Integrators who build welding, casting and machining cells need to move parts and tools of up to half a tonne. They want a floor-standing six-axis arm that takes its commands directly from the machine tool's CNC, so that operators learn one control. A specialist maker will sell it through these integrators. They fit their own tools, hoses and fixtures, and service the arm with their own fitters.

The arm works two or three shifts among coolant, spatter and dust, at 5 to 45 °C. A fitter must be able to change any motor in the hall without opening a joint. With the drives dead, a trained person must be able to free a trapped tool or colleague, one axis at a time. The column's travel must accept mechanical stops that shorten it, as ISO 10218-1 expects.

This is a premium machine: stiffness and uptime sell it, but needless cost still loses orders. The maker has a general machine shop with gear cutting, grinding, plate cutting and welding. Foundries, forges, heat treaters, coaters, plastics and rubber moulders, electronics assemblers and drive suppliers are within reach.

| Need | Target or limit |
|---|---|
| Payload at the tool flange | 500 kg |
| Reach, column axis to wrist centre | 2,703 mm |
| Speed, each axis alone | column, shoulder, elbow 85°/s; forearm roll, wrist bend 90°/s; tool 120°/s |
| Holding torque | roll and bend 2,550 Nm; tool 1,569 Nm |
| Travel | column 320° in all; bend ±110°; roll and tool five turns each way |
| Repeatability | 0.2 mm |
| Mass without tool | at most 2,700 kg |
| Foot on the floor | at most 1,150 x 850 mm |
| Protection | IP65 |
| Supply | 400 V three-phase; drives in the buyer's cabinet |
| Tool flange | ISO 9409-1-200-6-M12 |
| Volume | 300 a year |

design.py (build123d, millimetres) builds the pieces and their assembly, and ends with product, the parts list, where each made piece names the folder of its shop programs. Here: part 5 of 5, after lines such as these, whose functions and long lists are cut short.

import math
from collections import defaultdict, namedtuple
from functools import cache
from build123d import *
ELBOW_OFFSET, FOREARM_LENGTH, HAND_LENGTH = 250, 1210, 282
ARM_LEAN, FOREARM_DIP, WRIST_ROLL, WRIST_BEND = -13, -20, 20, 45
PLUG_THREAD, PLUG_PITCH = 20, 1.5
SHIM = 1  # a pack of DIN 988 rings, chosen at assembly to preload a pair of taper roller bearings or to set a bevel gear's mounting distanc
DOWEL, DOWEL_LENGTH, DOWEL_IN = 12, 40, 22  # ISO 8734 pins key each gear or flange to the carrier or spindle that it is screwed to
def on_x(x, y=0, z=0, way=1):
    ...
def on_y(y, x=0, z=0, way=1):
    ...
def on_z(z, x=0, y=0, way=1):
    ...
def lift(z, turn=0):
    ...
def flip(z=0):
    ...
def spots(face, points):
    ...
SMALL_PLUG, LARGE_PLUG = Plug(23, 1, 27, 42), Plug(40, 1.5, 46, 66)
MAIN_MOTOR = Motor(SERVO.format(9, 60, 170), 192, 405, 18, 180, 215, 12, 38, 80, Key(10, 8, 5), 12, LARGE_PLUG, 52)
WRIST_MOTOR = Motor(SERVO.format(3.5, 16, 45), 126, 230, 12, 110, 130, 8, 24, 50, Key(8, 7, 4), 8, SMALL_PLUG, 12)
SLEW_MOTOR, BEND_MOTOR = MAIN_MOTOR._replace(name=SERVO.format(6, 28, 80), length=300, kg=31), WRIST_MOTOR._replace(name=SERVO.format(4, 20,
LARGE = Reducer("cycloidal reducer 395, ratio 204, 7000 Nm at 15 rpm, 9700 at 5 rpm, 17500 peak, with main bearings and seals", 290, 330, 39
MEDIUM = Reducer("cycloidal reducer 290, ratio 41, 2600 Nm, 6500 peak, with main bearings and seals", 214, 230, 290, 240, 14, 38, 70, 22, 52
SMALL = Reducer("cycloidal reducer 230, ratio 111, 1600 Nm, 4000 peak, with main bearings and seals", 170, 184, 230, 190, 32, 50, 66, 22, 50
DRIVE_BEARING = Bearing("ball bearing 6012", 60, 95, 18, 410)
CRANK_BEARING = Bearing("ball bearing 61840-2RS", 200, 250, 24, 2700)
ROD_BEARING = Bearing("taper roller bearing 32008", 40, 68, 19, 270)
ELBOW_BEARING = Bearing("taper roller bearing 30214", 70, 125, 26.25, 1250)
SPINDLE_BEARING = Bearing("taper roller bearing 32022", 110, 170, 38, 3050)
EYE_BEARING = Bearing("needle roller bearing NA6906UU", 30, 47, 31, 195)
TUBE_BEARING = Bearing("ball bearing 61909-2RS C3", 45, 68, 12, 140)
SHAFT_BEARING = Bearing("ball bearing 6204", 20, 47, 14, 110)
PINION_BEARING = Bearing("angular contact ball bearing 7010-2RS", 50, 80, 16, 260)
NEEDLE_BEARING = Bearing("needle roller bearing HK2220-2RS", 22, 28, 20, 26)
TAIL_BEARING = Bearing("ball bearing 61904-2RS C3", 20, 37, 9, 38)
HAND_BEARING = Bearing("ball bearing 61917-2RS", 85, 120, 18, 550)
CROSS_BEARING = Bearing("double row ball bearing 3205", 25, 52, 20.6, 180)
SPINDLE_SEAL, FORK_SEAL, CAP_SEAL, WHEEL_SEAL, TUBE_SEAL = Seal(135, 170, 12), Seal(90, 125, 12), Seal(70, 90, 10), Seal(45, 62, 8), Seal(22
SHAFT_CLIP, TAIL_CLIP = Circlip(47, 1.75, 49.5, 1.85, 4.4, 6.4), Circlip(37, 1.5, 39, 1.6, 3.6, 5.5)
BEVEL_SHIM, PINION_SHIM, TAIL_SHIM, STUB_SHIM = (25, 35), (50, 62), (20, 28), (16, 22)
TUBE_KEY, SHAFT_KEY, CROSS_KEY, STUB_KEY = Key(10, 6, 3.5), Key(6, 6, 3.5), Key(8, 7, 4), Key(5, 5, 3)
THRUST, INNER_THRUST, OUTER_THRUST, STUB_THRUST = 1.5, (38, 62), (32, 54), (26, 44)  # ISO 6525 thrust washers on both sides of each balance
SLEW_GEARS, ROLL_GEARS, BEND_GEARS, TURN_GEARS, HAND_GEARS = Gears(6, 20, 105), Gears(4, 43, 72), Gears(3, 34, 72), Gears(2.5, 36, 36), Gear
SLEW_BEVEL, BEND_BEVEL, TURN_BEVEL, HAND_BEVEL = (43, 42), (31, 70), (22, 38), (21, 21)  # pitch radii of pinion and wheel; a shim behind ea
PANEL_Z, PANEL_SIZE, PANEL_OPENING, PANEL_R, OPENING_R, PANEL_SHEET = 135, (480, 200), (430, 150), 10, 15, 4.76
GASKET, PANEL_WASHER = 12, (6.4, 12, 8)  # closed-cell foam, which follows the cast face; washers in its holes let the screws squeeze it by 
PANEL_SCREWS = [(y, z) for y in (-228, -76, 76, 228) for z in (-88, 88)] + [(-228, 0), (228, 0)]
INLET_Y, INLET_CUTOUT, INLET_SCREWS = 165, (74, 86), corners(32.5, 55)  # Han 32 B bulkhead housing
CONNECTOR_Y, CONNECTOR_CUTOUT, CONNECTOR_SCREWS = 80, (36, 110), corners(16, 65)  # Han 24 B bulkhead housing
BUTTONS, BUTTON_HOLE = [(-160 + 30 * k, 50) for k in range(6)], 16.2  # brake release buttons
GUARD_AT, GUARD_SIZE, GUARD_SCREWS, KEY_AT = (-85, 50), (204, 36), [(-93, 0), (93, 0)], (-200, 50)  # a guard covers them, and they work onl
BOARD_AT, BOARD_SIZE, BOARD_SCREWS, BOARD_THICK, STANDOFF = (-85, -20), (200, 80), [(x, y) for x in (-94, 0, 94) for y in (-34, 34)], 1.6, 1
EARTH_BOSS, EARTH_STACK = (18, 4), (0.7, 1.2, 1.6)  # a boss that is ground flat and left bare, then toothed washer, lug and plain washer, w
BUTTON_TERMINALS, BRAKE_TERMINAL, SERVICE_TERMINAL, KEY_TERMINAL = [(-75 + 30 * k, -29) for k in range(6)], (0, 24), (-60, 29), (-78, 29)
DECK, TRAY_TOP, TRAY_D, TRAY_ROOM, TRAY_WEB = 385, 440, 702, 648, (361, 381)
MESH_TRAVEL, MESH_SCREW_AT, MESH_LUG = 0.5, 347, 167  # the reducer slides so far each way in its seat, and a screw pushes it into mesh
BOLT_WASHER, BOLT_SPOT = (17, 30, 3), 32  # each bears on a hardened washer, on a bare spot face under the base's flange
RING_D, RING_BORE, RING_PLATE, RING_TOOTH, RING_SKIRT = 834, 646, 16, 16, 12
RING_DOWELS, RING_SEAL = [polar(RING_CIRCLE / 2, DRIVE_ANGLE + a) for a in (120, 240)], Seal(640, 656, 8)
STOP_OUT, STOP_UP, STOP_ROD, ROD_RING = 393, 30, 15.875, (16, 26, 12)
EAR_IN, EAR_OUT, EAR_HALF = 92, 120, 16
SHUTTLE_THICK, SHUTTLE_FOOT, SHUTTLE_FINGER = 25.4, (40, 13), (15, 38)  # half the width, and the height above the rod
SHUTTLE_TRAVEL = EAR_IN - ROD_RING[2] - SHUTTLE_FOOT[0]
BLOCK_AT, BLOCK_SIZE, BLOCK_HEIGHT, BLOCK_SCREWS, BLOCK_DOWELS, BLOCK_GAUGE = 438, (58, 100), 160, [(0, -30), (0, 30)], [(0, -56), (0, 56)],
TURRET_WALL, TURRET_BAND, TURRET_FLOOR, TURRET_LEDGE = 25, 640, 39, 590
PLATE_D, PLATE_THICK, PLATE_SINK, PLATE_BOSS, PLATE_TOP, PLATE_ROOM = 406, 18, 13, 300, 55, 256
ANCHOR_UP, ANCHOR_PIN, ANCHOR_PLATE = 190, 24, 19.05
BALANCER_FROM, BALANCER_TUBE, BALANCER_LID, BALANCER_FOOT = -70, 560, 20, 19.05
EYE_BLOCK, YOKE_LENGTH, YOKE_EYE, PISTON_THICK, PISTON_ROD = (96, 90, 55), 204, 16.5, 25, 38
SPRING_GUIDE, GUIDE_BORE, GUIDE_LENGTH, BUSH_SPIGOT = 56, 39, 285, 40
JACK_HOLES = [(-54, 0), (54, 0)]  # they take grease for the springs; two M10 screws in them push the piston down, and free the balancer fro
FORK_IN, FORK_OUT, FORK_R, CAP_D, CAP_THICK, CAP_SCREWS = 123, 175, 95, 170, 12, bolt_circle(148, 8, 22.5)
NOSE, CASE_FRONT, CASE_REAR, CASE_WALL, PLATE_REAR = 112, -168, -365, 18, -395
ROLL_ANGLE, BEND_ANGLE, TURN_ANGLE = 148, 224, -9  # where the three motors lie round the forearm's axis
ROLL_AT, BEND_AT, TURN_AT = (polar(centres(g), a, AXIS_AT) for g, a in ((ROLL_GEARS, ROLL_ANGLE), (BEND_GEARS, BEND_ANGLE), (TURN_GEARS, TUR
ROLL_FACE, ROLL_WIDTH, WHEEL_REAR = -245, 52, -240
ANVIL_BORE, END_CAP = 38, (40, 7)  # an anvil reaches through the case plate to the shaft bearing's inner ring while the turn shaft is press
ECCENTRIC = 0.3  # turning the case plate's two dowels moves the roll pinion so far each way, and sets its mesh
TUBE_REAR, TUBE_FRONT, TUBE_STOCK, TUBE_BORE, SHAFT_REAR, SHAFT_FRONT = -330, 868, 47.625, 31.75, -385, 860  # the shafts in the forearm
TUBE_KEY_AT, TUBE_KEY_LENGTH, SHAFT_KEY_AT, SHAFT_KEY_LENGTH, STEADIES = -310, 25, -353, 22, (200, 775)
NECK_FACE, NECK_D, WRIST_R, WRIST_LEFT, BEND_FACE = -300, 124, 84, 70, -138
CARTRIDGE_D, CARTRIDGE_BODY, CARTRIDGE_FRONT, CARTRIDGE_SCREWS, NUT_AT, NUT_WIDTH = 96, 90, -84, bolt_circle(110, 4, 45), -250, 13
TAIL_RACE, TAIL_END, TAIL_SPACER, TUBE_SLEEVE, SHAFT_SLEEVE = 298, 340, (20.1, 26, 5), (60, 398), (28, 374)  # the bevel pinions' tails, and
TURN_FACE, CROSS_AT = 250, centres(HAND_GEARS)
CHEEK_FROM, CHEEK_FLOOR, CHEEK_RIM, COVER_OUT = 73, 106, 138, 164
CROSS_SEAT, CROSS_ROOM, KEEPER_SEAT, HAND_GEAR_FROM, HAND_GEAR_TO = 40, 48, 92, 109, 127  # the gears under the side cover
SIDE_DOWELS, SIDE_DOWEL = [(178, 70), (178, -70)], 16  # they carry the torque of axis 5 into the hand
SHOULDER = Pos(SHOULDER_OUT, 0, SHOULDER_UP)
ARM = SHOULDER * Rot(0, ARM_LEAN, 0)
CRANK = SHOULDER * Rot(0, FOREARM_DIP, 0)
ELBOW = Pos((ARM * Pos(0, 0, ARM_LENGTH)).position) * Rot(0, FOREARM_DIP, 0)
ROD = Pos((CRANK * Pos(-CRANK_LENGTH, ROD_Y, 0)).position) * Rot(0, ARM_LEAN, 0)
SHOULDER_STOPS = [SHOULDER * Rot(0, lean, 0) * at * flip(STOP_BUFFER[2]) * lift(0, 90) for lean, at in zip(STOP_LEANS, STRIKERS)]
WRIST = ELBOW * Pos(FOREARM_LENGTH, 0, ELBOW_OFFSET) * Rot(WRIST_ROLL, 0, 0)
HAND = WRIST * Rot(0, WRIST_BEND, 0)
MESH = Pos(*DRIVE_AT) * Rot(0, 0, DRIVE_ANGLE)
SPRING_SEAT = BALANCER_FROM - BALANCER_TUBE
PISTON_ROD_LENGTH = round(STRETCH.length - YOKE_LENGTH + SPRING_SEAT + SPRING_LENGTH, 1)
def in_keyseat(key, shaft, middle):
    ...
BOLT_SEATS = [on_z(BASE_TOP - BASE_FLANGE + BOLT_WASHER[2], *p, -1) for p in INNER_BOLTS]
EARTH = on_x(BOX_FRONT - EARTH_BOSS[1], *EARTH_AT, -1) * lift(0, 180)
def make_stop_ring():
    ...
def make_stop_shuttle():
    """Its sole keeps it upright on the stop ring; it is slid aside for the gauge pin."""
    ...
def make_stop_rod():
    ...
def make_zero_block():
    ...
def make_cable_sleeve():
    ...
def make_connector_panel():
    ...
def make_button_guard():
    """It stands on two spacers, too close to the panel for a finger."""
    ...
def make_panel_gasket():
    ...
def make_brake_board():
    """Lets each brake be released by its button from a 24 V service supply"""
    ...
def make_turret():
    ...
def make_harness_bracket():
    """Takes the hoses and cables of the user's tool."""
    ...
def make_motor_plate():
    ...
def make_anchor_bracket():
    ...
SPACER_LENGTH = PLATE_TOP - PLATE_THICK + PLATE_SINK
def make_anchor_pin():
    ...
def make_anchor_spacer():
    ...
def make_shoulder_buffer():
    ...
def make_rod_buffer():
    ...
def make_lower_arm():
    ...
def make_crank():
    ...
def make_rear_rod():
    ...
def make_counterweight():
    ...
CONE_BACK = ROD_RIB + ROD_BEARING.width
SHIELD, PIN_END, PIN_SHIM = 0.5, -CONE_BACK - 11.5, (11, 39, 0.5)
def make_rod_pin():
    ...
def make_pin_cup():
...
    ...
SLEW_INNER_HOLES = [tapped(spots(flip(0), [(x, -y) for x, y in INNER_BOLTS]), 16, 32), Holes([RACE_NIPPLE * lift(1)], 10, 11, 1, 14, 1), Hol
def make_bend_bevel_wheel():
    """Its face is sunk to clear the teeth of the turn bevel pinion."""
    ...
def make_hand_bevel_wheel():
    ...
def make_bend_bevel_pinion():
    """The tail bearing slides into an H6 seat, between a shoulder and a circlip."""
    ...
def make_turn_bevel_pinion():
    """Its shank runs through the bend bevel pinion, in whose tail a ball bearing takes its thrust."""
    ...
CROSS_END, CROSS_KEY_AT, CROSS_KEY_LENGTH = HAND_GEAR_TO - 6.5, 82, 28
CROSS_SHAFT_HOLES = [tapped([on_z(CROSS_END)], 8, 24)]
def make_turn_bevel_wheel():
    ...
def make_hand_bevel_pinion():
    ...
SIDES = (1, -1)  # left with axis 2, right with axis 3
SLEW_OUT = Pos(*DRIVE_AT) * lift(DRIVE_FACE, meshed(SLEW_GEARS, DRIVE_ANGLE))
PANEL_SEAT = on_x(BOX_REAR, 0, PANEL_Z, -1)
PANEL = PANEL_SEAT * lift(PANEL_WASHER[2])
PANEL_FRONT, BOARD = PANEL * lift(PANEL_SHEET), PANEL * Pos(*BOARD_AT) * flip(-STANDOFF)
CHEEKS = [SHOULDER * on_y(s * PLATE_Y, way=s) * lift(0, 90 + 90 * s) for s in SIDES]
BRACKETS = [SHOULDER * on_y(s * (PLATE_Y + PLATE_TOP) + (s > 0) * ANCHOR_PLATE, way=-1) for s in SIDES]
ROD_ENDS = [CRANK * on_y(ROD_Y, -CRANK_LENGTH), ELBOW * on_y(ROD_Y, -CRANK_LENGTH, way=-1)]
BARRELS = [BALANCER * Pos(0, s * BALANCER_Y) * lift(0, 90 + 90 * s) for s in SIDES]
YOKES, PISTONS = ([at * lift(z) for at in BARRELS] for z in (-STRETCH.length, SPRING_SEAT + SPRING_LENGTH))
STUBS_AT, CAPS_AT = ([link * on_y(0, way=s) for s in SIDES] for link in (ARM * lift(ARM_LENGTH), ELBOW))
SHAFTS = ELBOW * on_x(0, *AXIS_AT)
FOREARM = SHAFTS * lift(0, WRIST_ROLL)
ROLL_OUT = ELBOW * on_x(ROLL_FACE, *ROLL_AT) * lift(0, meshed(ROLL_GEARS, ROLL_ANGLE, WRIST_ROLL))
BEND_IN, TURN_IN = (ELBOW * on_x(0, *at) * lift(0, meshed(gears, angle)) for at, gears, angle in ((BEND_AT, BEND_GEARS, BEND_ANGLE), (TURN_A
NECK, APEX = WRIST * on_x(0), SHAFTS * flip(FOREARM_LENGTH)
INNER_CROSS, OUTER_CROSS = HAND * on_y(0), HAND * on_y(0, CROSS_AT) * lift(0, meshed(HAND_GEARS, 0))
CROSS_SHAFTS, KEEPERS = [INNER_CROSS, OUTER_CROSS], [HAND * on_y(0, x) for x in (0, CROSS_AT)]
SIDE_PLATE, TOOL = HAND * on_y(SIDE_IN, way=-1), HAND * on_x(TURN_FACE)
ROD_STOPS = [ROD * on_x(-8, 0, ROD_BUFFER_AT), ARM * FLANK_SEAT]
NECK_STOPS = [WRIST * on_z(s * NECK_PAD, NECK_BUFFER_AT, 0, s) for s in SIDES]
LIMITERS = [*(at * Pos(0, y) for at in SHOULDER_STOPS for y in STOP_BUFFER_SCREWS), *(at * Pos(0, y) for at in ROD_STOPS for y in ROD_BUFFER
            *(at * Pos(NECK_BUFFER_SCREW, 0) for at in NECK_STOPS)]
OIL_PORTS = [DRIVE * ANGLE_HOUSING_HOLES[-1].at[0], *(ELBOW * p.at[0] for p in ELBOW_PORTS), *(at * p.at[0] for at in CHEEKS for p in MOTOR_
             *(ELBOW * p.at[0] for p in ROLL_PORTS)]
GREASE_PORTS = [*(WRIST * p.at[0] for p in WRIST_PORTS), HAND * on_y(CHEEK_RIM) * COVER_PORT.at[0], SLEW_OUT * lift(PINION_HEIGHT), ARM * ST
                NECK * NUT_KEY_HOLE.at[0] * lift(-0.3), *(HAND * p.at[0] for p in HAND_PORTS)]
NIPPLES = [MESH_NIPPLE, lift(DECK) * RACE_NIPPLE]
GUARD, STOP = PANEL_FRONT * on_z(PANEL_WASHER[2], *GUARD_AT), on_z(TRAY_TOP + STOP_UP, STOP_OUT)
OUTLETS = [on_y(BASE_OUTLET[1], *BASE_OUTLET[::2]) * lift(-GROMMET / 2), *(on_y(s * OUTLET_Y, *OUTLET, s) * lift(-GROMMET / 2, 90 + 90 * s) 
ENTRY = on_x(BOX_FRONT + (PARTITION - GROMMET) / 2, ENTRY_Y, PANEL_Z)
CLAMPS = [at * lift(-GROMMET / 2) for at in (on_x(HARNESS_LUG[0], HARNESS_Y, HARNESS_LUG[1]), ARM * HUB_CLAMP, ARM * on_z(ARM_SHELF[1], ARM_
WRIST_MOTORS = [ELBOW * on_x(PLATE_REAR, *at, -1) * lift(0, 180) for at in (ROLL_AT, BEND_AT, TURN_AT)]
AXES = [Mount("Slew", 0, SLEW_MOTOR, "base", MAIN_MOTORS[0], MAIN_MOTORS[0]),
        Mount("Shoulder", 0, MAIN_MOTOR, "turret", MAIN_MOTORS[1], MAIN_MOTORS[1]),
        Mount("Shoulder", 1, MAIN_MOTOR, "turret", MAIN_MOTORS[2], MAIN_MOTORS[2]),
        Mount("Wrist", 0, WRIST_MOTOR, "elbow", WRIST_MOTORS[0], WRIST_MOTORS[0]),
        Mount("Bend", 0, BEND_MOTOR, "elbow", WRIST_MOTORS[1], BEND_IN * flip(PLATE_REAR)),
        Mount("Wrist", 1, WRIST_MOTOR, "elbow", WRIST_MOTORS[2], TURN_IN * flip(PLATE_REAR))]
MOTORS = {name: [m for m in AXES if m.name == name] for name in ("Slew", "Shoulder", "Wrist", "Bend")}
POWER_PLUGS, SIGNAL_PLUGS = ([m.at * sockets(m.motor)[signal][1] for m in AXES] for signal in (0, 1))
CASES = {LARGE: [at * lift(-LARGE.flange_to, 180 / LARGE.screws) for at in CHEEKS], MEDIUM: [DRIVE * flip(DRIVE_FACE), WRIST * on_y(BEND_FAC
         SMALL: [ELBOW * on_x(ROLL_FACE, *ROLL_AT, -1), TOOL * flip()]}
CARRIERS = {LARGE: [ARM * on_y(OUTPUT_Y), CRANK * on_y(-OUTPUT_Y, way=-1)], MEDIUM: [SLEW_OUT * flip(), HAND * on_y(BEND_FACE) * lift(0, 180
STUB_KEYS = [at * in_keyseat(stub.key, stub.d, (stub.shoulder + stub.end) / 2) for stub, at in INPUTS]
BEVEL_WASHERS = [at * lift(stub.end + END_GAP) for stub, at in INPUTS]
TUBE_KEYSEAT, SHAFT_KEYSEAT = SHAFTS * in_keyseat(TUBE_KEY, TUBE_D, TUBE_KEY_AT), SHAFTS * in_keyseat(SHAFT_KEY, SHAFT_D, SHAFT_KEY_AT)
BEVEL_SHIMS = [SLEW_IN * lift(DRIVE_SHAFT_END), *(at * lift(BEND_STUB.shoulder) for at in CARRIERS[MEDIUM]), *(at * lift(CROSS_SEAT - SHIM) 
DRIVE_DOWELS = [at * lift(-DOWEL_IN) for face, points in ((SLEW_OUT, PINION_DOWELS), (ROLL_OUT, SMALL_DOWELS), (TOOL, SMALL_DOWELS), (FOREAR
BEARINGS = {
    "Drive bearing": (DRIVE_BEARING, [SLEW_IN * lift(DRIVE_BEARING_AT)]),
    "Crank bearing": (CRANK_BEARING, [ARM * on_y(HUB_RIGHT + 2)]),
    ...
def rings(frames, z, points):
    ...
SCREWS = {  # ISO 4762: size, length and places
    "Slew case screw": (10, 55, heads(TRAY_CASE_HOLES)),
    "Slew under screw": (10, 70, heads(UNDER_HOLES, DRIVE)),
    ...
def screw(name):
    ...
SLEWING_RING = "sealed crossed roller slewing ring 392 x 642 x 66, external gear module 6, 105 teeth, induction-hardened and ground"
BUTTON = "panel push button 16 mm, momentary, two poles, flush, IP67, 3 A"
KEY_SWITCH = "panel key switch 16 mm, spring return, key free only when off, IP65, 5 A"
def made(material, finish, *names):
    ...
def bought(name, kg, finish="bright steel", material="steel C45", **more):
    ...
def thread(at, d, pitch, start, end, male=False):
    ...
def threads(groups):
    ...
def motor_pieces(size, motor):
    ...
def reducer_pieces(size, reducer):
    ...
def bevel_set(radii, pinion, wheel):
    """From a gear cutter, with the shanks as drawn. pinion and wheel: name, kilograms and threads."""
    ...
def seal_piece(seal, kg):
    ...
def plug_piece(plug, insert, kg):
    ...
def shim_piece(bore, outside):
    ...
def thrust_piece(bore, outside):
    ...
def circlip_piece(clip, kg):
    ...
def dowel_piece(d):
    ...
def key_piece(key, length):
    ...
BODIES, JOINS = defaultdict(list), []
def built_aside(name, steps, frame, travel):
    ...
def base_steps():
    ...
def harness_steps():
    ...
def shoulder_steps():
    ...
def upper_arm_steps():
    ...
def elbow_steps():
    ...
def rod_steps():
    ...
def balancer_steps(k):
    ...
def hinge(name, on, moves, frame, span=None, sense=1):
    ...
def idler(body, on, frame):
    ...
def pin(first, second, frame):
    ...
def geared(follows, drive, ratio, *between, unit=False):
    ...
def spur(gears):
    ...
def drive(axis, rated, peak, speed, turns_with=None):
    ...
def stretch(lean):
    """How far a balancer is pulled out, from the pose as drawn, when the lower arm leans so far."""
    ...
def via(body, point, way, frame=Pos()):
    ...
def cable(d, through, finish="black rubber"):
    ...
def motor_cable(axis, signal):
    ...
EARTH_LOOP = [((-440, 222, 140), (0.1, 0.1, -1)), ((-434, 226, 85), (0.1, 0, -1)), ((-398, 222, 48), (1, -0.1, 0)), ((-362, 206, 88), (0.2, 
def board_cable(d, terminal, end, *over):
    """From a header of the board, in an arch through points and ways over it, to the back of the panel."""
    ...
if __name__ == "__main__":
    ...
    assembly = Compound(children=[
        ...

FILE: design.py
        lift(TRAY_WEB[1]) * make_cable_sleeve(),  # Cable sleeve-1
        lift(TRAY_TOP) * make_stop_ring(),  # Stop ring-1
        *[at * make_dowel(10, 30) for at in spots(on_z(TRAY_TOP - 16), RING_DOWELS) + spots(on_z(TRAY_TOP + 2, BLOCK_AT), BLOCK_DOWELS)],  # Ring dowel
        flip(TRAY_TOP + RING_PLATE) * make_seal(RING_SEAL),  # Ring seal-1
        MESH * on_x(MESH_LUG, 0, MESH_SCREW_AT) * make_mesh_nut(),  # Mesh nut-1
        *[at * make_grease_nipple() for at in NIPPLES],  # Grease nipple
        *[at * make_dowel(DOWEL, DOWEL_LENGTH) for at in DRIVE_DOWELS],  # Drive dowel
        *[at * make_shim(*BEVEL_SHIM) for at in BEVEL_SHIMS],  # Bevel shim
        *[at * lift(0, 90) * make_stub_key() for at in STUB_KEYS[:2]],  # Stub key
        *[at * make_washer(*BEND_STUB.washer) for at in BEVEL_WASHERS[:2]],  # Bevel washer
        *[at * make_washer(*BOLT_WASHER) for at in BOLT_SEATS],  # Ring bolt washer
        STOP * on_x(-SHUTTLE_THICK / 2) * make_stop_shuttle(),  # Stop shuttle-1
        STOP * on_y(-EAR_OUT) * make_stop_rod(),  # Stop rod-1
        *[STOP * on_y(s * EAR_IN, way=-s) * make_washer(*ROD_RING) for s in SIDES],  # Stop buffer
        on_z(TRAY_TOP + RING_PLATE, BLOCK_AT) * make_zero_block(),  # Zero block-1
        PANEL_SEAT * make_panel_gasket(),  # Panel gasket-1
        *[at * make_washer(*PANEL_WASHER) for at in spots(PANEL_SEAT, PANEL_SCREWS) + spots(PANEL_FRONT * Pos(*GUARD_AT), GUARD_SCREWS)],  # Panel washer
        PANEL * make_connector_panel(),  # Connector panel-1
        PANEL_FRONT * Pos(INLET_Y, 0) * make_power_inlet(),  # Power inlet-1
        PANEL_FRONT * Pos(CONNECTOR_Y, 0) * make_signal_connector(),  # Signal connector-1
        *[at * make_button() for at in spots(PANEL_FRONT, BUTTONS)],  # Brake button
        PANEL_FRONT * Pos(*KEY_AT) * lift(0, 90) * make_key_switch(),  # Key switch-1
        *[at * make_button_nut() for at in spots(PANEL * lift(-3), [*BUTTONS, KEY_AT])],  # Button nut
        GUARD * make_button_guard(),  # Button guard-1

        *[at * make_standoff() for at in spots(BOARD * lift(-STANDOFF), BOARD_SCREWS)],  # Standoff
        EARTH * make_washer(6.4, 11, EARTH_STACK[0]),  # Earth washer-1
        EARTH * lift(EARTH_STACK[0]) * make_earth_lug(),  # Earth lug-1
        EARTH * lift(sum(EARTH_STACK[:2])) * make_washer(6.4, 12, EARTH_STACK[2]),  # Lug washer-1
        BOARD * make_brake_board(),  # Brake board-1
        *[at * make_outlet_grommet() for at in OUTLETS],  # Outlet grommet
        *[at * make_arm_grommet() for at in CLAMPS],  # Arm grommet
        ENTRY * make_box_grommet(),  # Box grommet-1

        Pos() * make_turret(),  # Turret-1
        lift(TURRET_LEDGE + 2) * make_harness_bracket(),  # Harness bracket-1
        *[at * make_shoulder_buffer() for at in SHOULDER_STOPS],  # Shoulder buffer
        *[at * make_limiter() for at in LIMITERS],  # Limiter
        *[at * make_motor_plate() for at in CHEEKS],  # Motor plate
        *[at * Pos(0, ANCHOR_UP) * make_anchor_pin() for at in CHEEKS],  # Anchor pin
        *[at * lift(-ANCHOR_PLATE - SPACER_LENGTH) * make_anchor_spacer() for at in SCREWS["Anchor bolt"][2]],  # Anchor spacer
        *[at * make_anchor_bracket() for at in BRACKETS],  # Anchor bracket
        ARM * make_lower_arm(),  # Lower arm-1
        CRANK * make_crank(),  # Crank-1
        ROD * make_rear_rod(),  # Rear rod-1
        *[at * make_rod_buffer() for at in ROD_STOPS],  # Rod buffer
        ROD * make_counterweight(),  # Counterweight-1
        *[at * make_rod_pin() for at in ROD_ENDS],  # Rod pin
        *[at * flip(PIN_END) * make_washer(*PIN_SHIM) for at in ROD_ENDS],  # Pin shim
        *[at * flip(-CONE_BACK - SHIELD) * make_pin_cup() for at in ROD_ENDS],  # Pin cup
        *[at * lift(ROD_BEARING.width) * make_washer(ROD_BEARING.bore + 0.1, ROD_BEARING.outside - 1, SHIELD) for at in BEARINGS["Rod bearing"][1]],  # Grease shield

        *[at * make_balancer_head() for at in BARRELS],  # Balancer head
        *[at * make_set_screw() for at in rings(BARRELS, BALANCER_FROM + BALANCER_LID, JACK_HOLES)],  # Blanking screw
        *[at * lift(SPRING_SEAT) * make_balancer_tube() for at in BARRELS],  # Balancer tube
        *[at * lift(SPRING_SEAT - BALANCER_FOOT) * make_balancer_foot() for at in BARRELS],  # Balancer foot
        *[at * lift(SPRING_SEAT) * make_guide_bush() for at in BARRELS],  # Guide bush
        *[at * lift(SPRING_SEAT) * make_outer_spring() for at in BARRELS],  # Outer spring
        *[at * lift(SPRING_SEAT) * make_inner_spring() for at in BARRELS],  # Inner spring
        *[at * lift(SPRING_SEAT + BUSH_SPIGOT) * make_spring_guide() for at in BARRELS],  # Spring guide
        *[at * make_piston() for at in PISTONS],  # Piston
        *[at * make_piston_ring() for at in PISTONS],  # Piston ring
        *[at * lift(-PISTON_ROD_LENGTH) * make_piston_rod() for at in PISTONS],  # Piston rod
        *[at * lift(YOKE_LENGTH + 40) * make_stud(20, 80) for at in YOKES],  # Yoke stud
        *[at * make_yoke() for at in YOKES],  # Yoke

        ELBOW * make_elbow_housing(),  # Elbow housing-1
        *[at * make_elbow_stub() for at in STUBS_AT],  # Elbow stub
        *[at * lift(EYE_TO + THRUST) * make_washer(13, 45, 4) for at in STUBS_AT],  # Stub washer
        *[at * lift(EYE_TO) * make_thrust_washer(*STUB_THRUST) for at in STUBS_AT],  # Stub thrust washer
        *[at * make_thrust_washer(*INNER_THRUST) for at in rings(STUBS_AT, STUB_SHOULDER, [(0, 0)]) + rings(CHEEKS, PLATE_THICK, [(0, ANCHOR_UP)])],  # Inner thrust washer
        *[at * make_thrust_washer(*OUTER_THRUST) for at in rings(CHEEKS, PLATE_TOP - THRUST, [(0, ANCHOR_UP)])],  # Outer thrust washer
        *[at * lift(FORK_IN + 0.5) * make_seal(FORK_SEAL) for at in CAPS_AT],  # Fork seal
        *[at * lift(CUP_BACK) * make_washer(100, 124.9, SHIM) for at in CAPS_AT],  # Elbow shim
        *[at * make_elbow_cap() for at in CAPS_AT],  # Elbow cap
        *[at * flip(CUP_BACK + 18) * make_seal(CAP_SEAL) for at in CAPS_AT],  # Cap seal
        ELBOW * make_case_plate(),  # Case plate-1
        *[ELBOW * on_x(CASE_REAR, *p) * lift(0, ROLL_ANGLE) * make_case_dowel() for p in CASE_DOWELS],  # Case dowel
        ELBOW * CLIP_GROOVE * make_shaft_circlip(),  # Shaft circlip-1
        SHAFTS * lift(PLATE_REAR) * make_end_cap(),  # End cap-1
        ELBOW * on_x(CASE_FRONT + 3, *ROLL_AT) * make_pinion_lid(),  # Pinion lid-1
        *[at * lift(-4) * make_oil_plug() for at in OIL_PORTS],  # Oil plug
        ROLL_OUT * make_roll_pinion(),  # Roll pinion-1
        FOREARM * make_roll_wheel(),  # Roll wheel-1
        FOREARM * lift(HUB_FRONT) * make_washer(110.1, 140, SHIM),  # Spindle shim-1
        FOREARM * make_spindle(),  # Spindle-1
        SHAFTS * flip(NOSE) * make_seal(SPINDLE_SEAL),  # Spindle seal-1
        FOREARM * flip(WHEEL_REAR + WHEEL_SEAL.width) * make_seal(WHEEL_SEAL),  # Wheel seal-1
        FOREARM * make_forearm(),  # Forearm-1
        BEND_IN * make_bend_pinion(),  # Bend pinion-1
        TURN_IN * make_turn_pinion(),  # Turn pinion-1
        *[at * lift(-4) * make_washer(8.4, 34, 4) for name in ("Bend pinion screw", "Turn pinion screw") for at in SCREWS[name][2]],  # Pinion washer
        SHAFTS * make_bend_wheel(),  # Bend wheel-1
        SHAFTS * make_turn_wheel(),  # Turn wheel-1
        SHAFTS * flip(TUBE_REAR + TUBE_SEAL.width) * make_seal(TUBE_SEAL),  # Tube seal-1
        SHAFTS * make_bend_tube(),  # Bend tube-1
        SHAFTS * make_turn_shaft(),  # Turn shaft-1
        *[SHAFTS * lift(z) * make_steady_bush() for z in STEADIES],  # Steady bush
        TUBE_KEYSEAT * make_key(TUBE_KEY, TUBE_KEY_LENGTH),  # Tube key-1
        SHAFT_KEYSEAT * make_key(SHAFT_KEY, SHAFT_KEY_LENGTH),  # Rear shaft key-1

        WRIST * make_wrist_body(),  # Wrist body-1
        *[at * make_neck_buffer() for at in NECK_STOPS],  # Neck buffer
        NECK * make_pinion_cartridge(),  # Pinion cartridge-1
        APEX * make_bend_bevel_pinion(),  # Bend bevel pinion-1
        APEX * lift(-NUT_AT) * make_lock_nut(),  # Lock nut-1
        APEX * make_turn_bevel_pinion(),  # Turn bevel pinion-1
        NECK * lift(CARTRIDGE_FRONT) * make_shim(*PINION_SHIM),  # Pinion shim-1
        NECK * lift(REAR_RACE) * make_bearing_spacer(),  # Bearing spacer-1
        APEX * lift(TAIL_RACE - SHIM) * make_shim(*TAIL_SHIM),  # Tail shim-1
        APEX * lift(SPACER_AT) * make_tail_circlip(),  # Tail circlip-1
        APEX * lift(SPACER_AT) * make_washer(*TAIL_SPACER),  # Tail spacer-1
        APEX * make_shaft_coupling(),  # Shaft coupling-1
        APEX * make_tube_coupling(),  # Tube coupling-1
        CARRIERS[MEDIUM][1] * flip(BEND_APEX) * make_bend_bevel_wheel(),  # Bend bevel wheel-1
        HAND * make_hand_housing(),  # Hand housing-1
        SIDE_PLATE * make_side_plate(),  # Side plate-1
        *[at * make_dowel(SIDE_DOWEL, DOWEL_LENGTH) for at in spots(SIDE_PLATE * lift(-DOWEL_IN), SIDE_DOWELS)],  # Side dowel
        INNER_CROSS * make_trunnion(),  # Trunnion-1
        *[at * make_bearing_keeper() for at in KEEPERS],  # Bearing keeper
        INNER_CROSS * make_turn_bevel_wheel(),  # Turn bevel wheel-1
        INNER_CROSS * make_hand_wheel(),  # Hand wheel-1
        OUTER_CROSS * make_hand_bevel_pinion(),  # Hand bevel pinion-1
        OUTER_CROSS * make_hand_pinion(),  # Hand pinion-1
        *[at * in_keyseat(CROSS_KEY, CROSS_BEARING.bore, CROSS_KEY_AT) * make_key(CROSS_KEY, CROSS_KEY_LENGTH) for at in CROSS_SHAFTS],  # Cross key
        *[at * lift(HAND_GEAR_TO - 6) * make_washer(8.4, 34, 4) for at in KEEPERS],  # Hand gear washer
        HAND * on_y(CHEEK_RIM) * make_gear_cover(),  # Gear cover-1
        HAND * on_x(CROSS_AT) * make_hand_bevel_wheel(),  # Hand bevel wheel-1
        CARRIERS[SMALL][1] * lift(HAND_STUB.shoulder) * make_shim(*STUB_SHIM),  # Stub shim-1
        STUB_KEYS[2] * make_key(HAND_STUB.key, HAND_STUB.key_length),  # Small stub key-1
        BEVEL_WASHERS[2] * make_washer(*HAND_STUB.washer),  # Small bevel washer-1
        *[at * lift(-0.2) * make_grease_plug() for at in GREASE_PORTS],  # Grease plug
        TOOL * make_tool_flange(),  # Tool flange-1

        *[m.at * make_motor_case(m.motor) for m in MOTORS["Slew"]],  # Slew motor case
        *[m.at * make_stator(m.motor) for m in MOTORS["Slew"]],  # Slew stator
        *[m.rotor * make_rotor(m.motor) for m in MOTORS["Slew"]],  # Slew rotor
        *[m.at * seat * make_motor_bearing(m.motor) for m in MOTORS["Slew"] for seat in motor_bearings(m.motor)],  # Slew motor bearing
        *[m.at * make_brake(m.motor) for m in MOTORS["Slew"]],  # Slew brake
        *[m.at * make_encoder(m.motor) for m in MOTORS["Slew"]],  # Slew encoder
        *[m.at * make_motor_case(m.motor) for m in MOTORS["Shoulder"]],  # Shoulder motor case
        *[m.at * make_stator(m.motor) for m in MOTORS["Shoulder"]],  # Shoulder stator
        *[m.rotor * make_rotor(m.motor) for m in MOTORS["Shoulder"]],  # Shoulder rotor
        *[m.at * seat * make_motor_bearing(m.motor) for m in MOTORS["Shoulder"] for seat in motor_bearings(m.motor)],  # Shoulder motor bearing
        *[m.at * make_brake(m.motor) for m in MOTORS["Shoulder"]],  # Shoulder brake
        *[m.at * make_encoder(m.motor) for m in MOTORS["Shoulder"]],  # Shoulder encoder
        *[m.at * make_motor_case(m.motor) for m in MOTORS["Wrist"]],  # Wrist motor case
        *[m.at * make_stator(m.motor) for m in MOTORS["Wrist"]],  # Wrist stator
        *[m.rotor * make_rotor(m.motor) for m in MOTORS["Wrist"]],  # Wrist rotor
        *[m.at * seat * make_motor_bearing(m.motor) for m in MOTORS["Wrist"] for seat in motor_bearings(m.motor)],  # Wrist motor bearing
        *[m.at * make_brake(m.motor) for m in MOTORS["Wrist"]],  # Wrist brake
        *[m.at * make_encoder(m.motor) for m in MOTORS["Wrist"]],  # Wrist encoder
        *[m.at * make_motor_case(m.motor) for m in MOTORS["Bend"]],  # Bend motor case
        *[m.at * make_stator(m.motor) for m in MOTORS["Bend"]],  # Bend stator
        *[m.rotor * make_rotor(m.motor) for m in MOTORS["Bend"]],  # Bend rotor
        *[m.at * seat * make_motor_bearing(m.motor) for m in MOTORS["Bend"] for seat in motor_bearings(m.motor)],  # Bend motor bearing
        *[m.at * make_brake(m.motor) for m in MOTORS["Bend"]],  # Bend brake
        *[m.at * make_encoder(m.motor) for m in MOTORS["Bend"]],  # Bend encoder
        *[at * make_motor_plug(LARGE_PLUG) for at in POWER_PLUGS[:3]],  # Main power plug
        *[at * make_motor_plug(SMALL_PLUG) for at in POWER_PLUGS[3:]],  # Wrist power plug
        *[at * make_motor_plug(SMALL_PLUG) for at in SIGNAL_PLUGS],  # Signal plug

        *[at * make_reducer_case(LARGE) for at in CASES[LARGE]],  # Large reducer case
        *[at * seat * make_main_bearing(LARGE) for at in CASES[LARGE] for seat in main_bearings(LARGE)],  # Large main bearing
        *[at * make_carrier(LARGE) for at in CARRIERS[LARGE]],  # Large carrier
        *[at * seat * make_cycloidal_disc(LARGE) for at in CARRIERS[LARGE] for seat in cycloidal_discs(LARGE)],  # Large cycloidal disc
        *[at * make_eccentric_shaft(LARGE) for at in rings(CARRIERS[LARGE], 0, crank_spots(LARGE))],  # Large eccentric shaft
        *[at * make_reducer_case(MEDIUM) for at in CASES[MEDIUM]],  # Medium reducer case
        *[at * seat * make_main_bearing(MEDIUM) for at in CASES[MEDIUM] for seat in main_bearings(MEDIUM)],  # Medium main bearing
        *[at * make_carrier(MEDIUM) for at in CARRIERS[MEDIUM]],  # Medium carrier
        *[at * seat * make_cycloidal_disc(MEDIUM) for at in CARRIERS[MEDIUM] for seat in cycloidal_discs(MEDIUM)],  # Medium cycloidal disc
        *[at * make_eccentric_shaft(MEDIUM) for at in rings(CARRIERS[MEDIUM], 0, crank_spots(MEDIUM))],  # Medium eccentric shaft
        *[at * make_reducer_case(SMALL) for at in CASES[SMALL]],  # Small reducer case
        *[at * seat * make_main_bearing(SMALL) for at in CASES[SMALL] for seat in main_bearings(SMALL)],  # Small main bearing
        *[at * make_carrier(SMALL) for at in CARRIERS[SMALL]],  # Small carrier
        *[at * seat * make_cycloidal_disc(SMALL) for at in CARRIERS[SMALL] for seat in cycloidal_discs(SMALL)],  # Small cycloidal disc
        *[at * make_eccentric_shaft(SMALL) for at in rings(CARRIERS[SMALL], 0, crank_spots(SMALL))],  # Small eccentric shaft
        *[at * make_sleeve_gear(LARGE, MAIN_MOTOR, LARGE.flange_to + PLATE_TOP) for at in (cheek * lift(-LARGE.flange_to) for cheek in CHEEKS)],  # Large input gear
        CARRIERS[MEDIUM][0] * make_long_input_shaft(),  # Long input shaft-1
        CARRIERS[MEDIUM][1] * make_medium_input_shaft(),  # Medium input shaft-1
        WRIST_MOTORS[0] * lift(PLATE_REAR - ROLL_FACE) * make_sleeve_gear(SMALL, WRIST_MOTOR, ROLL_FACE - PLATE_REAR),  # Small input gear-1
        CARRIERS[SMALL][1] * make_small_input_shaft(),  # Small input shaft-1

        *[at * make_outer_ring(DRIVE_BEARING) for at in BEARINGS["Drive bearing"][1]],  # Drive bearing outer ring
        *[at * make_inner_ring(DRIVE_BEARING) for at in BEARINGS["Drive bearing"][1]],  # Drive bearing inner ring
        *[at * make_outer_ring(CRANK_BEARING) for at in BEARINGS["Crank bearing"][1]],  # Crank bearing outer ring
        *[at * make_inner_ring(CRANK_BEARING) for at in BEARINGS["Crank bearing"][1]],  # Crank bearing inner ring
        *[at * make_outer_ring(ROD_BEARING) for at in BEARINGS["Rod bearing"][1]],  # Rod bearing outer ring
        *[at * make_inner_ring(ROD_BEARING) for at in BEARINGS["Rod bearing"][1]],  # Rod bearing inner ring
        *[at * make_outer_ring(ELBOW_BEARING) for at in BEARINGS["Elbow bearing"][1]],  # Elbow bearing outer ring
        *[at * make_inner_ring(ELBOW_BEARING) for at in BEARINGS["Elbow bearing"][1]],  # Elbow bearing inner ring
        *[at * make_outer_ring(EYE_BEARING) for at in BEARINGS["Eye bearing"][1]],  # Eye bearing outer ring
        *[at * make_inner_ring(EYE_BEARING) for at in BEARINGS["Eye bearing"][1]],  # Eye bearing inner ring
        *[at * make_outer_ring(SPINDLE_BEARING) for at in BEARINGS["Spindle bearing"][1]],  # Spindle bearing outer ring
        *[at * make_inner_ring(SPINDLE_BEARING) for at in BEARINGS["Spindle bearing"][1]],  # Spindle bearing inner ring
        *[at * make_outer_ring(TUBE_BEARING) for at in BEARINGS["Tube bearing"][1]],  # Tube bearing outer ring
        *[at * make_inner_ring(TUBE_BEARING) for at in BEARINGS["Tube bearing"][1]],  # Tube bearing inner ring
        *[at * make_outer_ring(SHAFT_BEARING) for at in BEARINGS["Shaft bearing"][1]],  # Shaft bearing outer ring
        *[at * make_inner_ring(SHAFT_BEARING) for at in BEARINGS["Shaft bearing"][1]],  # Shaft bearing inner ring
        *[at * make_outer_ring(PINION_BEARING) for at in BEARINGS["Pinion bearing"][1]],  # Pinion bearing outer ring
        *[at * make_inner_ring(PINION_BEARING) for at in BEARINGS["Pinion bearing"][1]],  # Pinion bearing inner ring
        *[at * make_outer_ring(NEEDLE_BEARING) for at in BEARINGS["Nose bearing"][1]],  # Nose bearing outer ring
        *[at * make_inner_ring(NEEDLE_BEARING) for at in BEARINGS["Nose bearing"][1]],  # Nose bearing inner ring
        *[at * make_outer_ring(TAIL_BEARING) for at in BEARINGS["Tail bearing"][1]],  # Tail bearing outer ring
        *[at * make_inner_ring(TAIL_BEARING) for at in BEARINGS["Tail bearing"][1]],  # Tail bearing inner ring
        *[at * make_outer_ring(NEEDLE_BEARING) for at in BEARINGS["Steady bearing"][1]],  # Steady bearing outer ring
        *[at * make_inner_ring(NEEDLE_BEARING) for at in BEARINGS["Steady bearing"][1]],  # Steady bearing inner ring
        *[at * make_outer_ring(HAND_BEARING) for at in BEARINGS["Hand bearing"][1]],  # Hand bearing outer ring
        *[at * make_inner_ring(HAND_BEARING) for at in BEARINGS["Hand bearing"][1]],  # Hand bearing inner ring
        *[at * make_outer_ring(CROSS_BEARING) for at in BEARINGS["Cross bearing"][1]],  # Cross bearing outer ring
        *[at * make_inner_ring(CROSS_BEARING) for at in BEARINGS["Cross bearing"][1]],  # Cross bearing inner ring

        *[at * screw("Slew case screw") for at in SCREWS["Slew case screw"][2]],  # Slew case screw
        *[at * screw("Slew under screw") for at in SCREWS["Slew under screw"][2]],  # Slew under screw
        *[at * screw("Slew unit screw") for at in SCREWS["Slew unit screw"][2]],  # Slew unit screw
        *[at * screw("Mesh screw") for at in SCREWS["Mesh screw"][2]],  # Mesh screw
        *[at * screw("Slew pinion screw") for at in SCREWS["Slew pinion screw"][2]],  # Slew pinion screw
        *[at * screw("Slew bevel screw") for at in SCREWS["Slew bevel screw"][2]],  # Slew bevel screw
        *[at * screw("Bevel screw") for at in SCREWS["Bevel screw"][2]],  # Bevel screw
        *[at * screw("Small bevel screw") for at in SCREWS["Small bevel screw"][2]],  # Small bevel screw
        *[at * screw("Guard screw") for at in SCREWS["Guard screw"][2]],  # Guard screw
        *[at * screw("Main motor screw") for at in SCREWS["Main motor screw"][2]],  # Main motor screw
        *[at * screw("Sleeve screw") for at in SCREWS["Sleeve screw"][2]],  # Sleeve screw
        *[at * screw("Zero block screw") for at in SCREWS["Zero block screw"][2]],  # Zero block screw
        *[at * screw("Stop ring screw") for at in SCREWS["Stop ring screw"][2]],  # Stop ring screw
        *[at * screw("Outer ring bolt") for at in SCREWS["Outer ring bolt"][2]],  # Outer ring bolt
        *[at * screw("Inner ring bolt") for at in SCREWS["Inner ring bolt"][2]],  # Inner ring bolt
        *[at * screw("Inlet screw") for at in SCREWS["Inlet screw"][2]],  # Inlet screw
        *[at * screw("Connector screw") for at in SCREWS["Connector screw"][2]],  # Connector screw
        *[at * screw("Standoff screw") for at in SCREWS["Standoff screw"][2]],  # Standoff screw
        *[at * screw("Board screw") for at in SCREWS["Board screw"][2]],  # Board screw
        *[at * screw("Earth screw") for at in SCREWS["Earth screw"][2]],  # Earth screw
        *[at * screw("Panel screw") for at in SCREWS["Panel screw"][2]],  # Panel screw
        *[at * screw("Bracket screw") for at in SCREWS["Bracket screw"][2]],  # Bracket screw
        *[at * screw("Buffer screw") for at in SCREWS["Buffer screw"][2]],  # Buffer screw
        *[at * screw("Carrier bolt") for at in SCREWS["Carrier bolt"][2]],  # Carrier bolt
        *[at * screw("Case bolt") for at in SCREWS["Case bolt"][2]],  # Case bolt
        *[at * screw("Anchor bolt") for at in SCREWS["Anchor bolt"][2]],  # Anchor bolt
        *[at * screw("Anchor screw") for at in SCREWS["Anchor screw"][2]],  # Anchor screw
        *[at * screw("Large gear screw") for at in SCREWS["Large gear screw"][2]],  # Large gear screw
        *[at * screw("Rod pin screw") for at in SCREWS["Rod pin screw"][2]],  # Rod pin screw
        *[at * screw("Pin cup screw") for at in SCREWS["Pin cup screw"][2]],  # Pin cup screw
        *[at * screw("Counterweight bolt") for at in SCREWS["Counterweight bolt"][2]],  # Counterweight bolt
        *[at * screw("Piston screw") for at in SCREWS["Piston screw"][2]],  # Piston screw
        *[at * screw("Balancer head screw") for at in SCREWS["Balancer head screw"][2]],  # Balancer head screw
        *[at * screw("Balancer foot screw") for at in SCREWS["Balancer foot screw"][2]],  # Balancer foot screw
        *[at * screw("Stub screw") for at in SCREWS["Stub screw"][2]],  # Stub screw
        *[at * screw("Elbow cap screw") for at in SCREWS["Elbow cap screw"][2]],  # Elbow cap screw
        *[at * screw("Roll wheel screw") for at in SCREWS["Roll wheel screw"][2]],  # Roll wheel screw
        *[at * screw("Forearm bolt") for at in SCREWS["Forearm bolt"][2]],  # Forearm bolt
        *[at * screw("Cartridge screw") for at in SCREWS["Cartridge screw"][2]],  # Cartridge screw
        *[at * screw("Wrist bolt") for at in SCREWS["Wrist bolt"][2]],  # Wrist bolt
        *[at * screw("Small case screw") for at in SCREWS["Small case screw"][2]],  # Small case screw
        *[at * screw("Roll pinion screw") for at in SCREWS["Roll pinion screw"][2]],  # Roll pinion screw
        *[at * screw("Case plate screw") for at in SCREWS["Case plate screw"][2]],  # Case plate screw
        *[at * screw("Small gear screw") for at in SCREWS["Small gear screw"][2]],  # Small gear screw
        *[at * screw("Bend pinion screw") for at in SCREWS["Bend pinion screw"][2]],  # Bend pinion screw
        *[at * screw("Turn pinion screw") for at in SCREWS["Turn pinion screw"][2]],  # Turn pinion screw
        *[at * screw("Wrist motor screw") for at in SCREWS["Wrist motor screw"][2]],  # Wrist motor screw
        *[at * screw("Lid screw") for at in SCREWS["Lid screw"][2]],  # Lid screw
        *[at * screw("Bend case screw") for at in SCREWS["Bend case screw"][2]],  # Bend case screw
        *[at * screw("Keeper screw") for at in SCREWS["Keeper screw"][2]],  # Keeper screw
        *[at * screw("Trunnion screw") for at in SCREWS["Trunnion screw"][2]],  # Trunnion screw

        *[at * screw("Hand gear screw") for at in SCREWS["Hand gear screw"][2]],  # Hand gear screw
        *[at * screw("Cover screw") for at in SCREWS["Cover screw"][2]],  # Cover screw
        *[at * screw("Side carrier screw") for at in SCREWS["Side carrier screw"][2]],  # Side carrier screw
        *[at * screw("Side plate screw") for at in SCREWS["Side plate screw"][2]],  # Side plate screw
        *[at * screw("Tool flange screw") for at in SCREWS["Tool flange screw"][2]],  # Tool flange screw
    ])

    order = [*base_steps(), *shoulder_steps(), *built_aside("upper arm", upper_arm_steps(), ELBOW, 300), *elbow_steps(), *rod_steps(), *balancer_steps(0), *balancer_steps(1), *harness_steps()]

    product = {
        "name": "Six-axis heavy payload arm, 500 kg at 2703 mm",
        "yearly": 300,
        "pieces": {
            **made("ductile iron", "silver paint", "Base", "Gear tray", "Stop ring", "Zero block", "Angle housing", "Turret", "Motor plate", "Lower arm", "Crank", "Rear rod", "Balancer head", "Yoke",
                   "Elbow housing", "Forearm", "Wrist body", "Hand housing", "Side plate"),
            **made("cast iron", "silver paint", "Counterweight"),
            **made("aluminium A356", "silver paint", "Case plate", "Gear cover"),
            **made("aluminium 6063-T6", "silver paint", "Balancer tube"),
            **made("aluminium 6061-T6", "silver paint", "Pinion lid", "Cable sleeve"),
            **made("structural steel S355", "silver paint", "Anchor bracket", "Balancer foot", "Elbow cap", "Connector panel", "Button guard"),
            **made("structural steel S355", "zinc steel", "Stop shuttle"),
            **made("alloy steel 42CrMo4", "zinc steel", "Stop rod"),
            **made("structural steel S355", "black paint", "Harness bracket"),
            **made("case-hardening steel 16MnCr5", "bright steel", "Bend pinion", "Bend wheel", "Turn pinion", "Turn wheel", "Hand wheel", "Hand pinion"),
            **made("alloy steel 42CrMo4", "bright steel", "Slew pinion", "Roll pinion", "Roll wheel", "Bend tube", "Spindle", "Elbow stub", "Rod pin", "Anchor pin", "Trunnion", "Tube coupling", "Shaft coupling"),
            **made("alloy steel 42CrMo4", "silver paint", "Anchor spacer"),
            **made("alloy steel 42CrMo4", "ground steel", "Turn shaft"),
            **made("alloy steel 42CrMo4", "blackened steel", "Tool flange"),
            **made("steel C45", "bright steel", "Pin cup", "Piston", "Pinion cartridge", "Bearing keeper", "Bearing spacer", "Steady bush"),
            **made("steel C45", "chrome", "Piston rod"),
            **made("spring steel", "blackened steel", "Outer spring", "Inner spring"),
            **made("phosphor bronze", "bronze", "Guide bush"),
            **made("acetal (POM)", "black plastic", "Piston ring", "Spring guide"),
            **made("rubber NBR", "black rubber", "Shoulder buffer", "Rod buffer", "Neck buffer"),
            **made("foam", "black rubber", "Panel gasket"),
            **made("FR4", "green plastic", "Brake board"),
            **motor_pieces("Slew", SLEW_MOTOR), **motor_pieces("Shoulder", MAIN_MOTOR), **motor_pieces("Wrist", WRIST_MOTOR), **motor_pieces("Bend", BEND_MOTOR),
            **reducer_pieces("Large", LARGE), **reducer_pieces("Medium", MEDIUM), **reducer_pieces("Small", SMALL),
            "Large input gear": bought(LARGE.name, 1), "Small input gear": bought(SMALL.name, 0.4), "Small input shaft": bought(SMALL.name, 0.5, threads=threads(stub_thread(HAND_STUB))),
            "Long input shaft": bought(MEDIUM.name, 1.1, threads=threads(stub_thread(SLEW_STUB))), "Medium input shaft": bought(MEDIUM.name, 1, threads=threads(stub_thread(BEND_STUB))),
            **bevel_set(SLEW_BEVEL, ("Slew bevel pinion", 3.5, []), ("Slew bevel wheel", 1, [])),
            **bevel_set(BEND_BEVEL, ("Bend bevel pinion", 2.9, [thread(Pos(), PINION_BEARING.bore, 1.5, PINION_TAIL, -NUT_AT, True)]), ("Bend bevel wheel", 1.6, [])),
            **bevel_set(TURN_BEVEL, ("Turn bevel pinion", 1, []), ("Turn bevel wheel", 0.75, threads(CROSS_SHAFT_HOLES))),
            **bevel_set(HAND_BEVEL, ("Hand bevel pinion", 0.5, threads(CROSS_SHAFT_HOLES)), ("Hand bevel wheel", 0.12, [])),
            "Slewing ring inner ring": bought(SLEWING_RING, 36, "ground steel", "alloy steel 42CrMo4", threads=threads(SLEW_INNER_HOLES)),
            "Slewing ring outer ring": bought(SLEWING_RING, 45, "ground steel", "alloy steel 42CrMo4"),
            **{f"{name} {ring} ring": bought(b.name, share * b.grams / 1000, "ground steel", "bearing steel 100Cr6") for name, (b, _) in BEARINGS.items() for ring, share in (("outer", 0.28), ("inner", 0.72))},
            **{name: {"bought": f"ISO4762 M{size}x{length}", "finish": "zinc steel"} for name, (size, length, _) in SCREWS.items()},
            "Spindle seal": seal_piece(SPINDLE_SEAL, 0.17), "Fork seal": seal_piece(FORK_SEAL, 0.12), "Cap seal": seal_piece(CAP_SEAL, 0.055),
            "Wheel seal": seal_piece(WHEEL_SEAL, 0.025), "Tube seal": seal_piece(TUBE_SEAL, 0.007), "Ring seal": seal_piece(RING_SEAL, 0.15),
            "End cap": bought(f"sealing end cap {END_CAP[0]} x {END_CAP[1]}, steel covered with nbr", 0.012, "black rubber", "rubber NBR"),
            "Cross key": key_piece(CROSS_KEY, CROSS_KEY_LENGTH), "Tube key": key_piece(TUBE_KEY, TUBE_KEY_LENGTH), "Rear shaft key": key_piece(SHAFT_KEY, SHAFT_KEY_LENGTH),
            "Stub key": key_piece(BEND_STUB.key, BEND_STUB.key_length), "Small stub key": key_piece(HAND_STUB.key, HAND_STUB.key_length),
            "Bevel washer": bought("shaft end washer for M10, 10.5 x 34 x 4", 0.025), "Small bevel washer": bought("shaft end washer for M6, 6.4 x 22 x 2.5", 0.007),
            "Inner thrust washer": thrust_piece(*INNER_THRUST), "Outer thrust washer": thrust_piece(*OUTER_THRUST), "Stub thrust washer": thrust_piece(*STUB_THRUST),
            "Ring bolt washer": bought("hardened washer for M16, 17 x 30 x 3, 300 HV, ISO 7089", 0.011, "zinc steel"), "Lug washer": {"bought": "ISO7089 M6", "finish": "zinc steel"},
            "Stop buffer": bought("rubber buffer ring 16 x 26 x 12, 90 Shore A", 0.005, "black rubber", "rubber NBR"),
            "Key switch": bought(KEY_SWITCH, 0.03, "stainless steel", "stainless steel 304", threads=[thread(Pos(), 16, 1, 0, -15, True)]),
            "Bevel shim": shim_piece(*BEVEL_SHIM), "Pinion shim": shim_piece(*PINION_SHIM), "Tail shim": shim_piece(*TAIL_SHIM), "Stub shim": shim_piece(*STUB_SHIM),
            "Shaft circlip": circlip_piece(SHAFT_CLIP, 0.0075), "Tail circlip": circlip_piece(TAIL_CLIP, 0.0037), "Tail spacer": bought("spacer ring 20 x 26 x 5", 0.008),
            "Panel washer": bought("spacer washer for M6, 6.4 x 12 x 8", 0.005, "zinc steel"), "Blanking screw": {"bought": "ISO4026 M10x16", "finish": "zinc steel"},
            "Tray dowel": {"bought": "ISO2338 16x45"}, "Ring dowel": {"bought": "ISO2338 10x30"}, "Drive dowel": dowel_piece(DOWEL), "Side dowel": dowel_piece(SIDE_DOWEL),
            "Case dowel": bought(f"eccentric dowel pin 10 x 40, offset {ECCENTRIC}, slotted", 0.024), "Yoke stud": {"bought": "ROD M20x80"}, "Mesh nut": {"bought": "ISO4032 M10", "finish": "zinc steel"},
            "Grease nipple": bought("straight cone-head grease nipple M10x1, steel", 0.007, "zinc steel", threads=[thread(Pos(), 10, 1, 0, -5.5, True)]),
            "Stub washer": bought("shaft end washer for M12, 13 x 45 x 4", 0.046, "zinc steel"),
            "Pinion washer": bought("shaft end washer for M8, 8.4 x 34 x 4", 0.026), "Hand gear washer": bought("shaft end washer for M8, 8.4 x 34 x 4", 0.026),
            "Grease shield": bought("Nilos ring 32008 AV", 0.009, "zinc steel", "steel DC01"),
            "Lock nut": bought("self-locking nut KMK10, M50x1.5", 0.18, threads=[thread(Pos(), PINION_BEARING.bore, 1.5, 0, NUT_WIDTH)]),
            "Oil plug": bought("screw plug DIN908 M20x1.5, steel, hexagon socket 10, with sealing ring", 0.042, "zinc steel", threads=[thread(Pos(), PLUG_THREAD, PLUG_PITCH, 0, -14, True)]),
            "Grease plug": bought("taper screw plug DIN906 M10x1, steel, hexagon socket 5", 0.004, "zinc steel", threads=[thread(Pos(), 10, 1, 0, -8, True)]),
            "Limiter": bought("flanged spacer sleeve for M8, 8.4 x 11 x 7", 0.003, "zinc steel"),
            "Spindle shim": bought("shim ring DIN988 110 x 140 x 1", 0.046), "Elbow shim": bought("shim ring DIN988 100 x 125 x 1", 0.035), "Pin shim": bought("shim washer 11 x 39 x 0.5", 0.004),
            "Oil gauge": bought("oil level gauge with expansion tank 0.2 l and breather cap, M16", 0.35, "aluminium", "aluminium 6061-T6", threads=[thread(Pos(), 16, 2, 0, -14, True)]),
            "Power inlet": bought("heavy-duty bulkhead connector size 32 B, keyed, 690 V, with five modules of 2 x 70 A and three of 3 x 40 A and 4 x 10 A", 0.8, "grey paint", "aluminium A380"),
            "Signal connector": bought("heavy-duty bulkhead connector size 24 B with keyed insert, 108 poles of 10 A", 0.4, "grey paint", "aluminium A380"),
            "Outlet grommet": bought("split cable grommet 76 x 56, clamps 2 cables", 0.13, "black rubber", "rubber EPDM"),
            "Arm grommet": bought("split cable grommet 76 x 56, clamps 6 cables", 0.12, "black rubber", "rubber EPDM"),
            "Box grommet": bought("split cable grommet 140 x 120, IP65, seals 12 cables", 0.52, "black rubber", "rubber EPDM"),
            "Earth washer": bought("toothed lock washer DIN6798 A 6.4", 0.0003, "zinc steel", "spring steel"),
            "Main power plug": plug_piece(LARGE_PLUG, "630 V 75 A", 0.4), "Wrist power plug": plug_piece(SMALL_PLUG, "630 V 30 A", 0.12), "Signal plug": plug_piece(SMALL_PLUG, "17 poles", 0.12),
            "Brake button": bought(BUTTON, 0.016, "stainless steel", "stainless steel 304", threads=[thread(Pos(), 16, 1, 0, -15, True)]),
            "Earth lug": bought("crimp lug 6 mm2 for M6", 0.002, "tin", "copper"),
            "Button nut": bought("panel nut M16x1", 0.0024, "nickel", "brass C360", threads=[thread(Pos(), 16, 1, 0, 3)]),
            "Standoff": bought("brass pillar M3 x 12, tapped through", 0.002, "brass", "brass C360", threads=[thread(Pos(), 3, 0.5, 0, 6), thread(Pos(), 3, 0.5, STANDOFF, 6)])},
        "bodies": dict(BODIES),
        "joins": JOINS,
        # Each pair is screwed together, and its dowel holes are finished through the first piece into the second
        "tolerances": {"together": [["Base", "Gear tray"], ["Stop ring", "Gear tray"], ["Stop ring", "Zero block"], ["Roll wheel", "Spindle"], ["Side plate", "Hand housing"]]},
        "joints": [
            hinge("axis 1", "base", "turret", lift(DECK + 33), [-180, 180]),
            hinge("axis 2", "turret", "arm", SHOULDER * on_y(0), [-60 - ARM_LEAN, 75 - ARM_LEAN]),
            # Axis 3 has all of this range only as axis 2 follows it: the controller keeps the crank between 25 and 155 degrees from the lower arm
            hinge("axis 3", "turret", "crank", SHOULDER * on_y(0), [-80 - FOREARM_DIP, 141 - FOREARM_DIP]),
            hinge("elbow", "arm", "elbow", ELBOW * on_y(0)),
            hinge("rod", "crank", "rod", ROD_ENDS[0]),
            hinge("axis 4", "elbow", "forearm", SHAFTS, [-2700, 2700]),
            hinge("axis 5", "forearm", "hand", INNER_CROSS, [-125 - WRIST_BEND, 125 - WRIST_BEND]),
            hinge("axis 6", "hand", "flange", TOOL, [-2700, 2700]),
            *(idler(f"barrel {k + 1}", "arm", at * on_y(0)) for k, at in enumerate(BARRELS)),
            *({"name": f"ram {k + 1}", "type": "slide", "on": f"barrel {k + 1}", "moves": f"ram {k + 1}", "at": list(at.position), "axis": list(-Plane(at).z_dir),
               "range": [math.floor(stretch(0)), math.ceil(stretch(75))]} for k, at in enumerate(PISTONS)),
            {"name": "end stop", "type": "slide", "on": "base", "moves": "shuttle", "at": list(STOP.position), "axis": [0, 1, 0], "range": [-SHUTTLE_TRAVEL, SHUTTLE_TRAVEL]},
            idler("slew pinion", "base", SLEW_OUT), idler("slew input", "base", SLEW_OUT), idler("roll pinion", "elbow", ROLL_OUT),
            idler("bend input", "forearm", WRIST * on_y(BEND_FACE)), idler("bend tube", "elbow", SHAFTS),
            idler("turn input", "hand", TOOL), idler("outer cross shaft", "hand", OUTER_CROSS), idler("inner cross shaft", "hand", INNER_CROSS), idler("turn shaft", "elbow", SHAFTS),
            *(idler(f"rotor {k + 1}", m.body, m.at * flip()) for k, m in enumerate(AXES))],
        "followers": [{"joint": "end stop", "between": ["Stop shuttle-1", "Turret-1"], "pushed": True}],
        "stops": [{"joint": "end stop", "at": s * SHUTTLE_TRAVEL, "between": ["Stop shuttle-1", f"Stop buffer-{k + 1}"]} for k, s in enumerate(SIDES)],
        "loops": [pin("rod", "elbow", ROD_ENDS[1]), *(pin(f"ram {k + 1}", "turret", at * on_y(0)) for k, at in enumerate(YOKES))],
        "couples": [
            geared("slew pinion", "axis 1", spur(SLEW_GEARS), "Slew pinion-1", "Slewing ring outer ring-1"),
            geared("slew input", "slew pinion", reduction(MEDIUM), "Long input shaft-1", "Medium carrier-1", unit=True),
            geared("rotor 1", "slew input", SLEW_BEVEL[1] / SLEW_BEVEL[0], "Slew bevel pinion-1", "Slew bevel wheel-1", unit=True),
            geared("rotor 2", "axis 2", -reduction(LARGE), "Large input gear-1", "Large eccentric shaft-1", unit=True),
            geared("rotor 3", "axis 3", reduction(LARGE), "Large input gear-2", "Large eccentric shaft-4", unit=True),
            geared("roll pinion", "axis 4", spur(ROLL_GEARS), "Roll pinion-1", "Roll wheel-1"),
            geared("rotor 4", "roll pinion", reduction(SMALL), "Small input gear-1", "Small eccentric shaft-1", unit=True),
            geared("bend input", "axis 5", reduction(MEDIUM), "Medium input shaft-1", "Medium carrier-2", unit=True),
            geared("bend tube", "bend input", -BEND_BEVEL[1] / BEND_BEVEL[0], "Bend bevel pinion-1", "Bend bevel wheel-1", unit=True),
            geared("rotor 5", "bend tube", spur(BEND_GEARS), "Bend pinion-1", "Bend wheel-1"),
            geared("turn input", "axis 6", reduction(SMALL), "Small input shaft-1", "Small carrier-2", unit=True),
            geared("outer cross shaft", "turn input", -HAND_BEVEL[1] / HAND_BEVEL[0], "Hand bevel pinion-1", "Hand bevel wheel-1", unit=True),
            geared("inner cross shaft", "outer cross shaft", 1 / spur(HAND_GEARS), "Hand wheel-1", "Hand pinion-1"),
            geared("turn shaft", "inner cross shaft", TURN_BEVEL[1] / TURN_BEVEL[0], "Turn bevel pinion-1", "Turn bevel wheel-1", unit=True),
            geared("rotor 6", "turn shaft", spur(TURN_GEARS), "Turn pinion-1", "Turn wheel-1")],
        "springs": [{"copy": f"{name}-{k + 1}", "from": [f"barrel {k + 1}", list((at * lift(SPRING_SEAT)).position)], "to": [f"ram {k + 1}", list(PISTONS[k].position)]}
                    for k, at in enumerate(BARRELS) for name in ("Outer spring", "Inner spring")],
        # Rated: the motor's torque at standstill times the ratio, less friction, and no more than the reducer lasts; for axes 2 and 3 at 5 rpm, their mean speed in work.
        # The balancers take 4500 N m off axis 2 at full lean. The motor of axis 6 turns with axis 4 as well as with axis 5
        "drives": [
            drive(1, 4800, 13900, 85), drive(2, 9700, 17500, 85), drive(3, 9700, 17500, 85), drive(4, 2550, 6400, 90), drive(5, 2550, 6500, 90, 4), drive(6, 1569, 4000, 120, 5)],
        "tools": [{"on": "Tool flange-1", "at": list((HAND * Pos(HAND_LENGTH, 0)).position), "payload_kg": 500}],
        # Drive rail: 400 V three-phase from the cabinet's six drive modules, which fuse it, on the power connector; one cable a motor, with earth and the brake's pair.
        # Its currents at standstill and peak: 18 and 50 A for axis 1, 37 and 68 A for axes 2 and 3, 13 and 30 A for a wrist motor.
        # Axes 1 to 3 take the inlet's 70 A contacts and axes 4 to 6 its 40 A contacts; the six brake pairs take its 10 A contacts.
        # Brake rail: 24 V, 1 A a main brake and 0.6 A a wrist brake, switched on both leads by each drive module. The cabinet's two-channel stop circuit takes the torque off and lets the brakes close.
        # Encoder rail: 24 V, 0.2 A from each drive module on the signal connector; one cable a motor for its encoder and its winding's temperature sensor.
        # Service rail: 24 V, 6 A on the signal connector, fed only while the stop circuit holds the drive rail's contactors open, through the key switch to the brake board.
        # Its six guarded buttons each join both leads of one brake to that rail; at rest only a 33 V suppressor lies across each coil.
        "cables": [
            *(motor_cable(axis, signal) for axis in range(1, 7) for signal in (0, 1)),
            *(board_cable(4, terminal, (*button, PANEL_SHEET - 32), ((button[0], 30, -46), (0, 1, 0))) for terminal, button in zip(BUTTON_TERMINALS, BUTTONS)),
            board_cable(9, BRAKE_TERMINAL, (INLET_Y - 18, -37, PANEL_SHEET - 16), ((-30, -58, -70), (1, 0, 0)), ((95, -62, -62), (1, 0, 0))),
            board_cable(4, SERVICE_TERMINAL, (CONNECTOR_Y - 12, -36, PANEL_SHEET - 16), ((-110, -68, -52), (1, 0, 0)), ((35, -44, -40), (1, 0, 0))),
            board_cable(4, KEY_TERMINAL, (*KEY_AT, PANEL_SHEET - 32), ((KEY_AT[0] + 12, 0, -58), (-0.3, 1, 0))),
            cable(5, [via("base", (INLET_Y + 31, -38, PANEL_SHEET - 16), (0, 0, -1), PANEL), *(via("base", *point) for point in EARTH_LOOP),
                      via("base", (0, -22, sum(EARTH_STACK[:2])), (0, 1, -0.6), EARTH)], "green plastic")],
        "order": order,
        "show": [
            {"move": {"axis 1": -45, "axis 2": 60, "axis 3": 60, "axis 4": -20, "axis 5": 5}, "seconds": 1.2},
            {"move": {"axis 2": 20, "axis 3": 20, "axis 5": 45, "axis 6": 50}, "seconds": 0.8},
            {"move": {"axis 1": 35, "axis 4": 40, "axis 5": -35, "axis 6": 100}, "seconds": 1.5},
            {"move": {"axis 1": 80, "axis 2": 72, "axis 3": 60, "axis 4": -20, "axis 5": 5, "axis 6": 115}, "seconds": 1.1},
            {"move": {"axis 1": 0, "axis 2": 0, "axis 3": 0, "axis 4": 0, "axis 5": 0, "axis 6": 0}, "seconds": 1.5}],
        "stands": False,
        "mounted": ["Base-1"],
        "spec": {"grams": 2400000, "volts": 400, "ip": 65, "mates": [["Tool flange-1", "PCD 200"]]}}
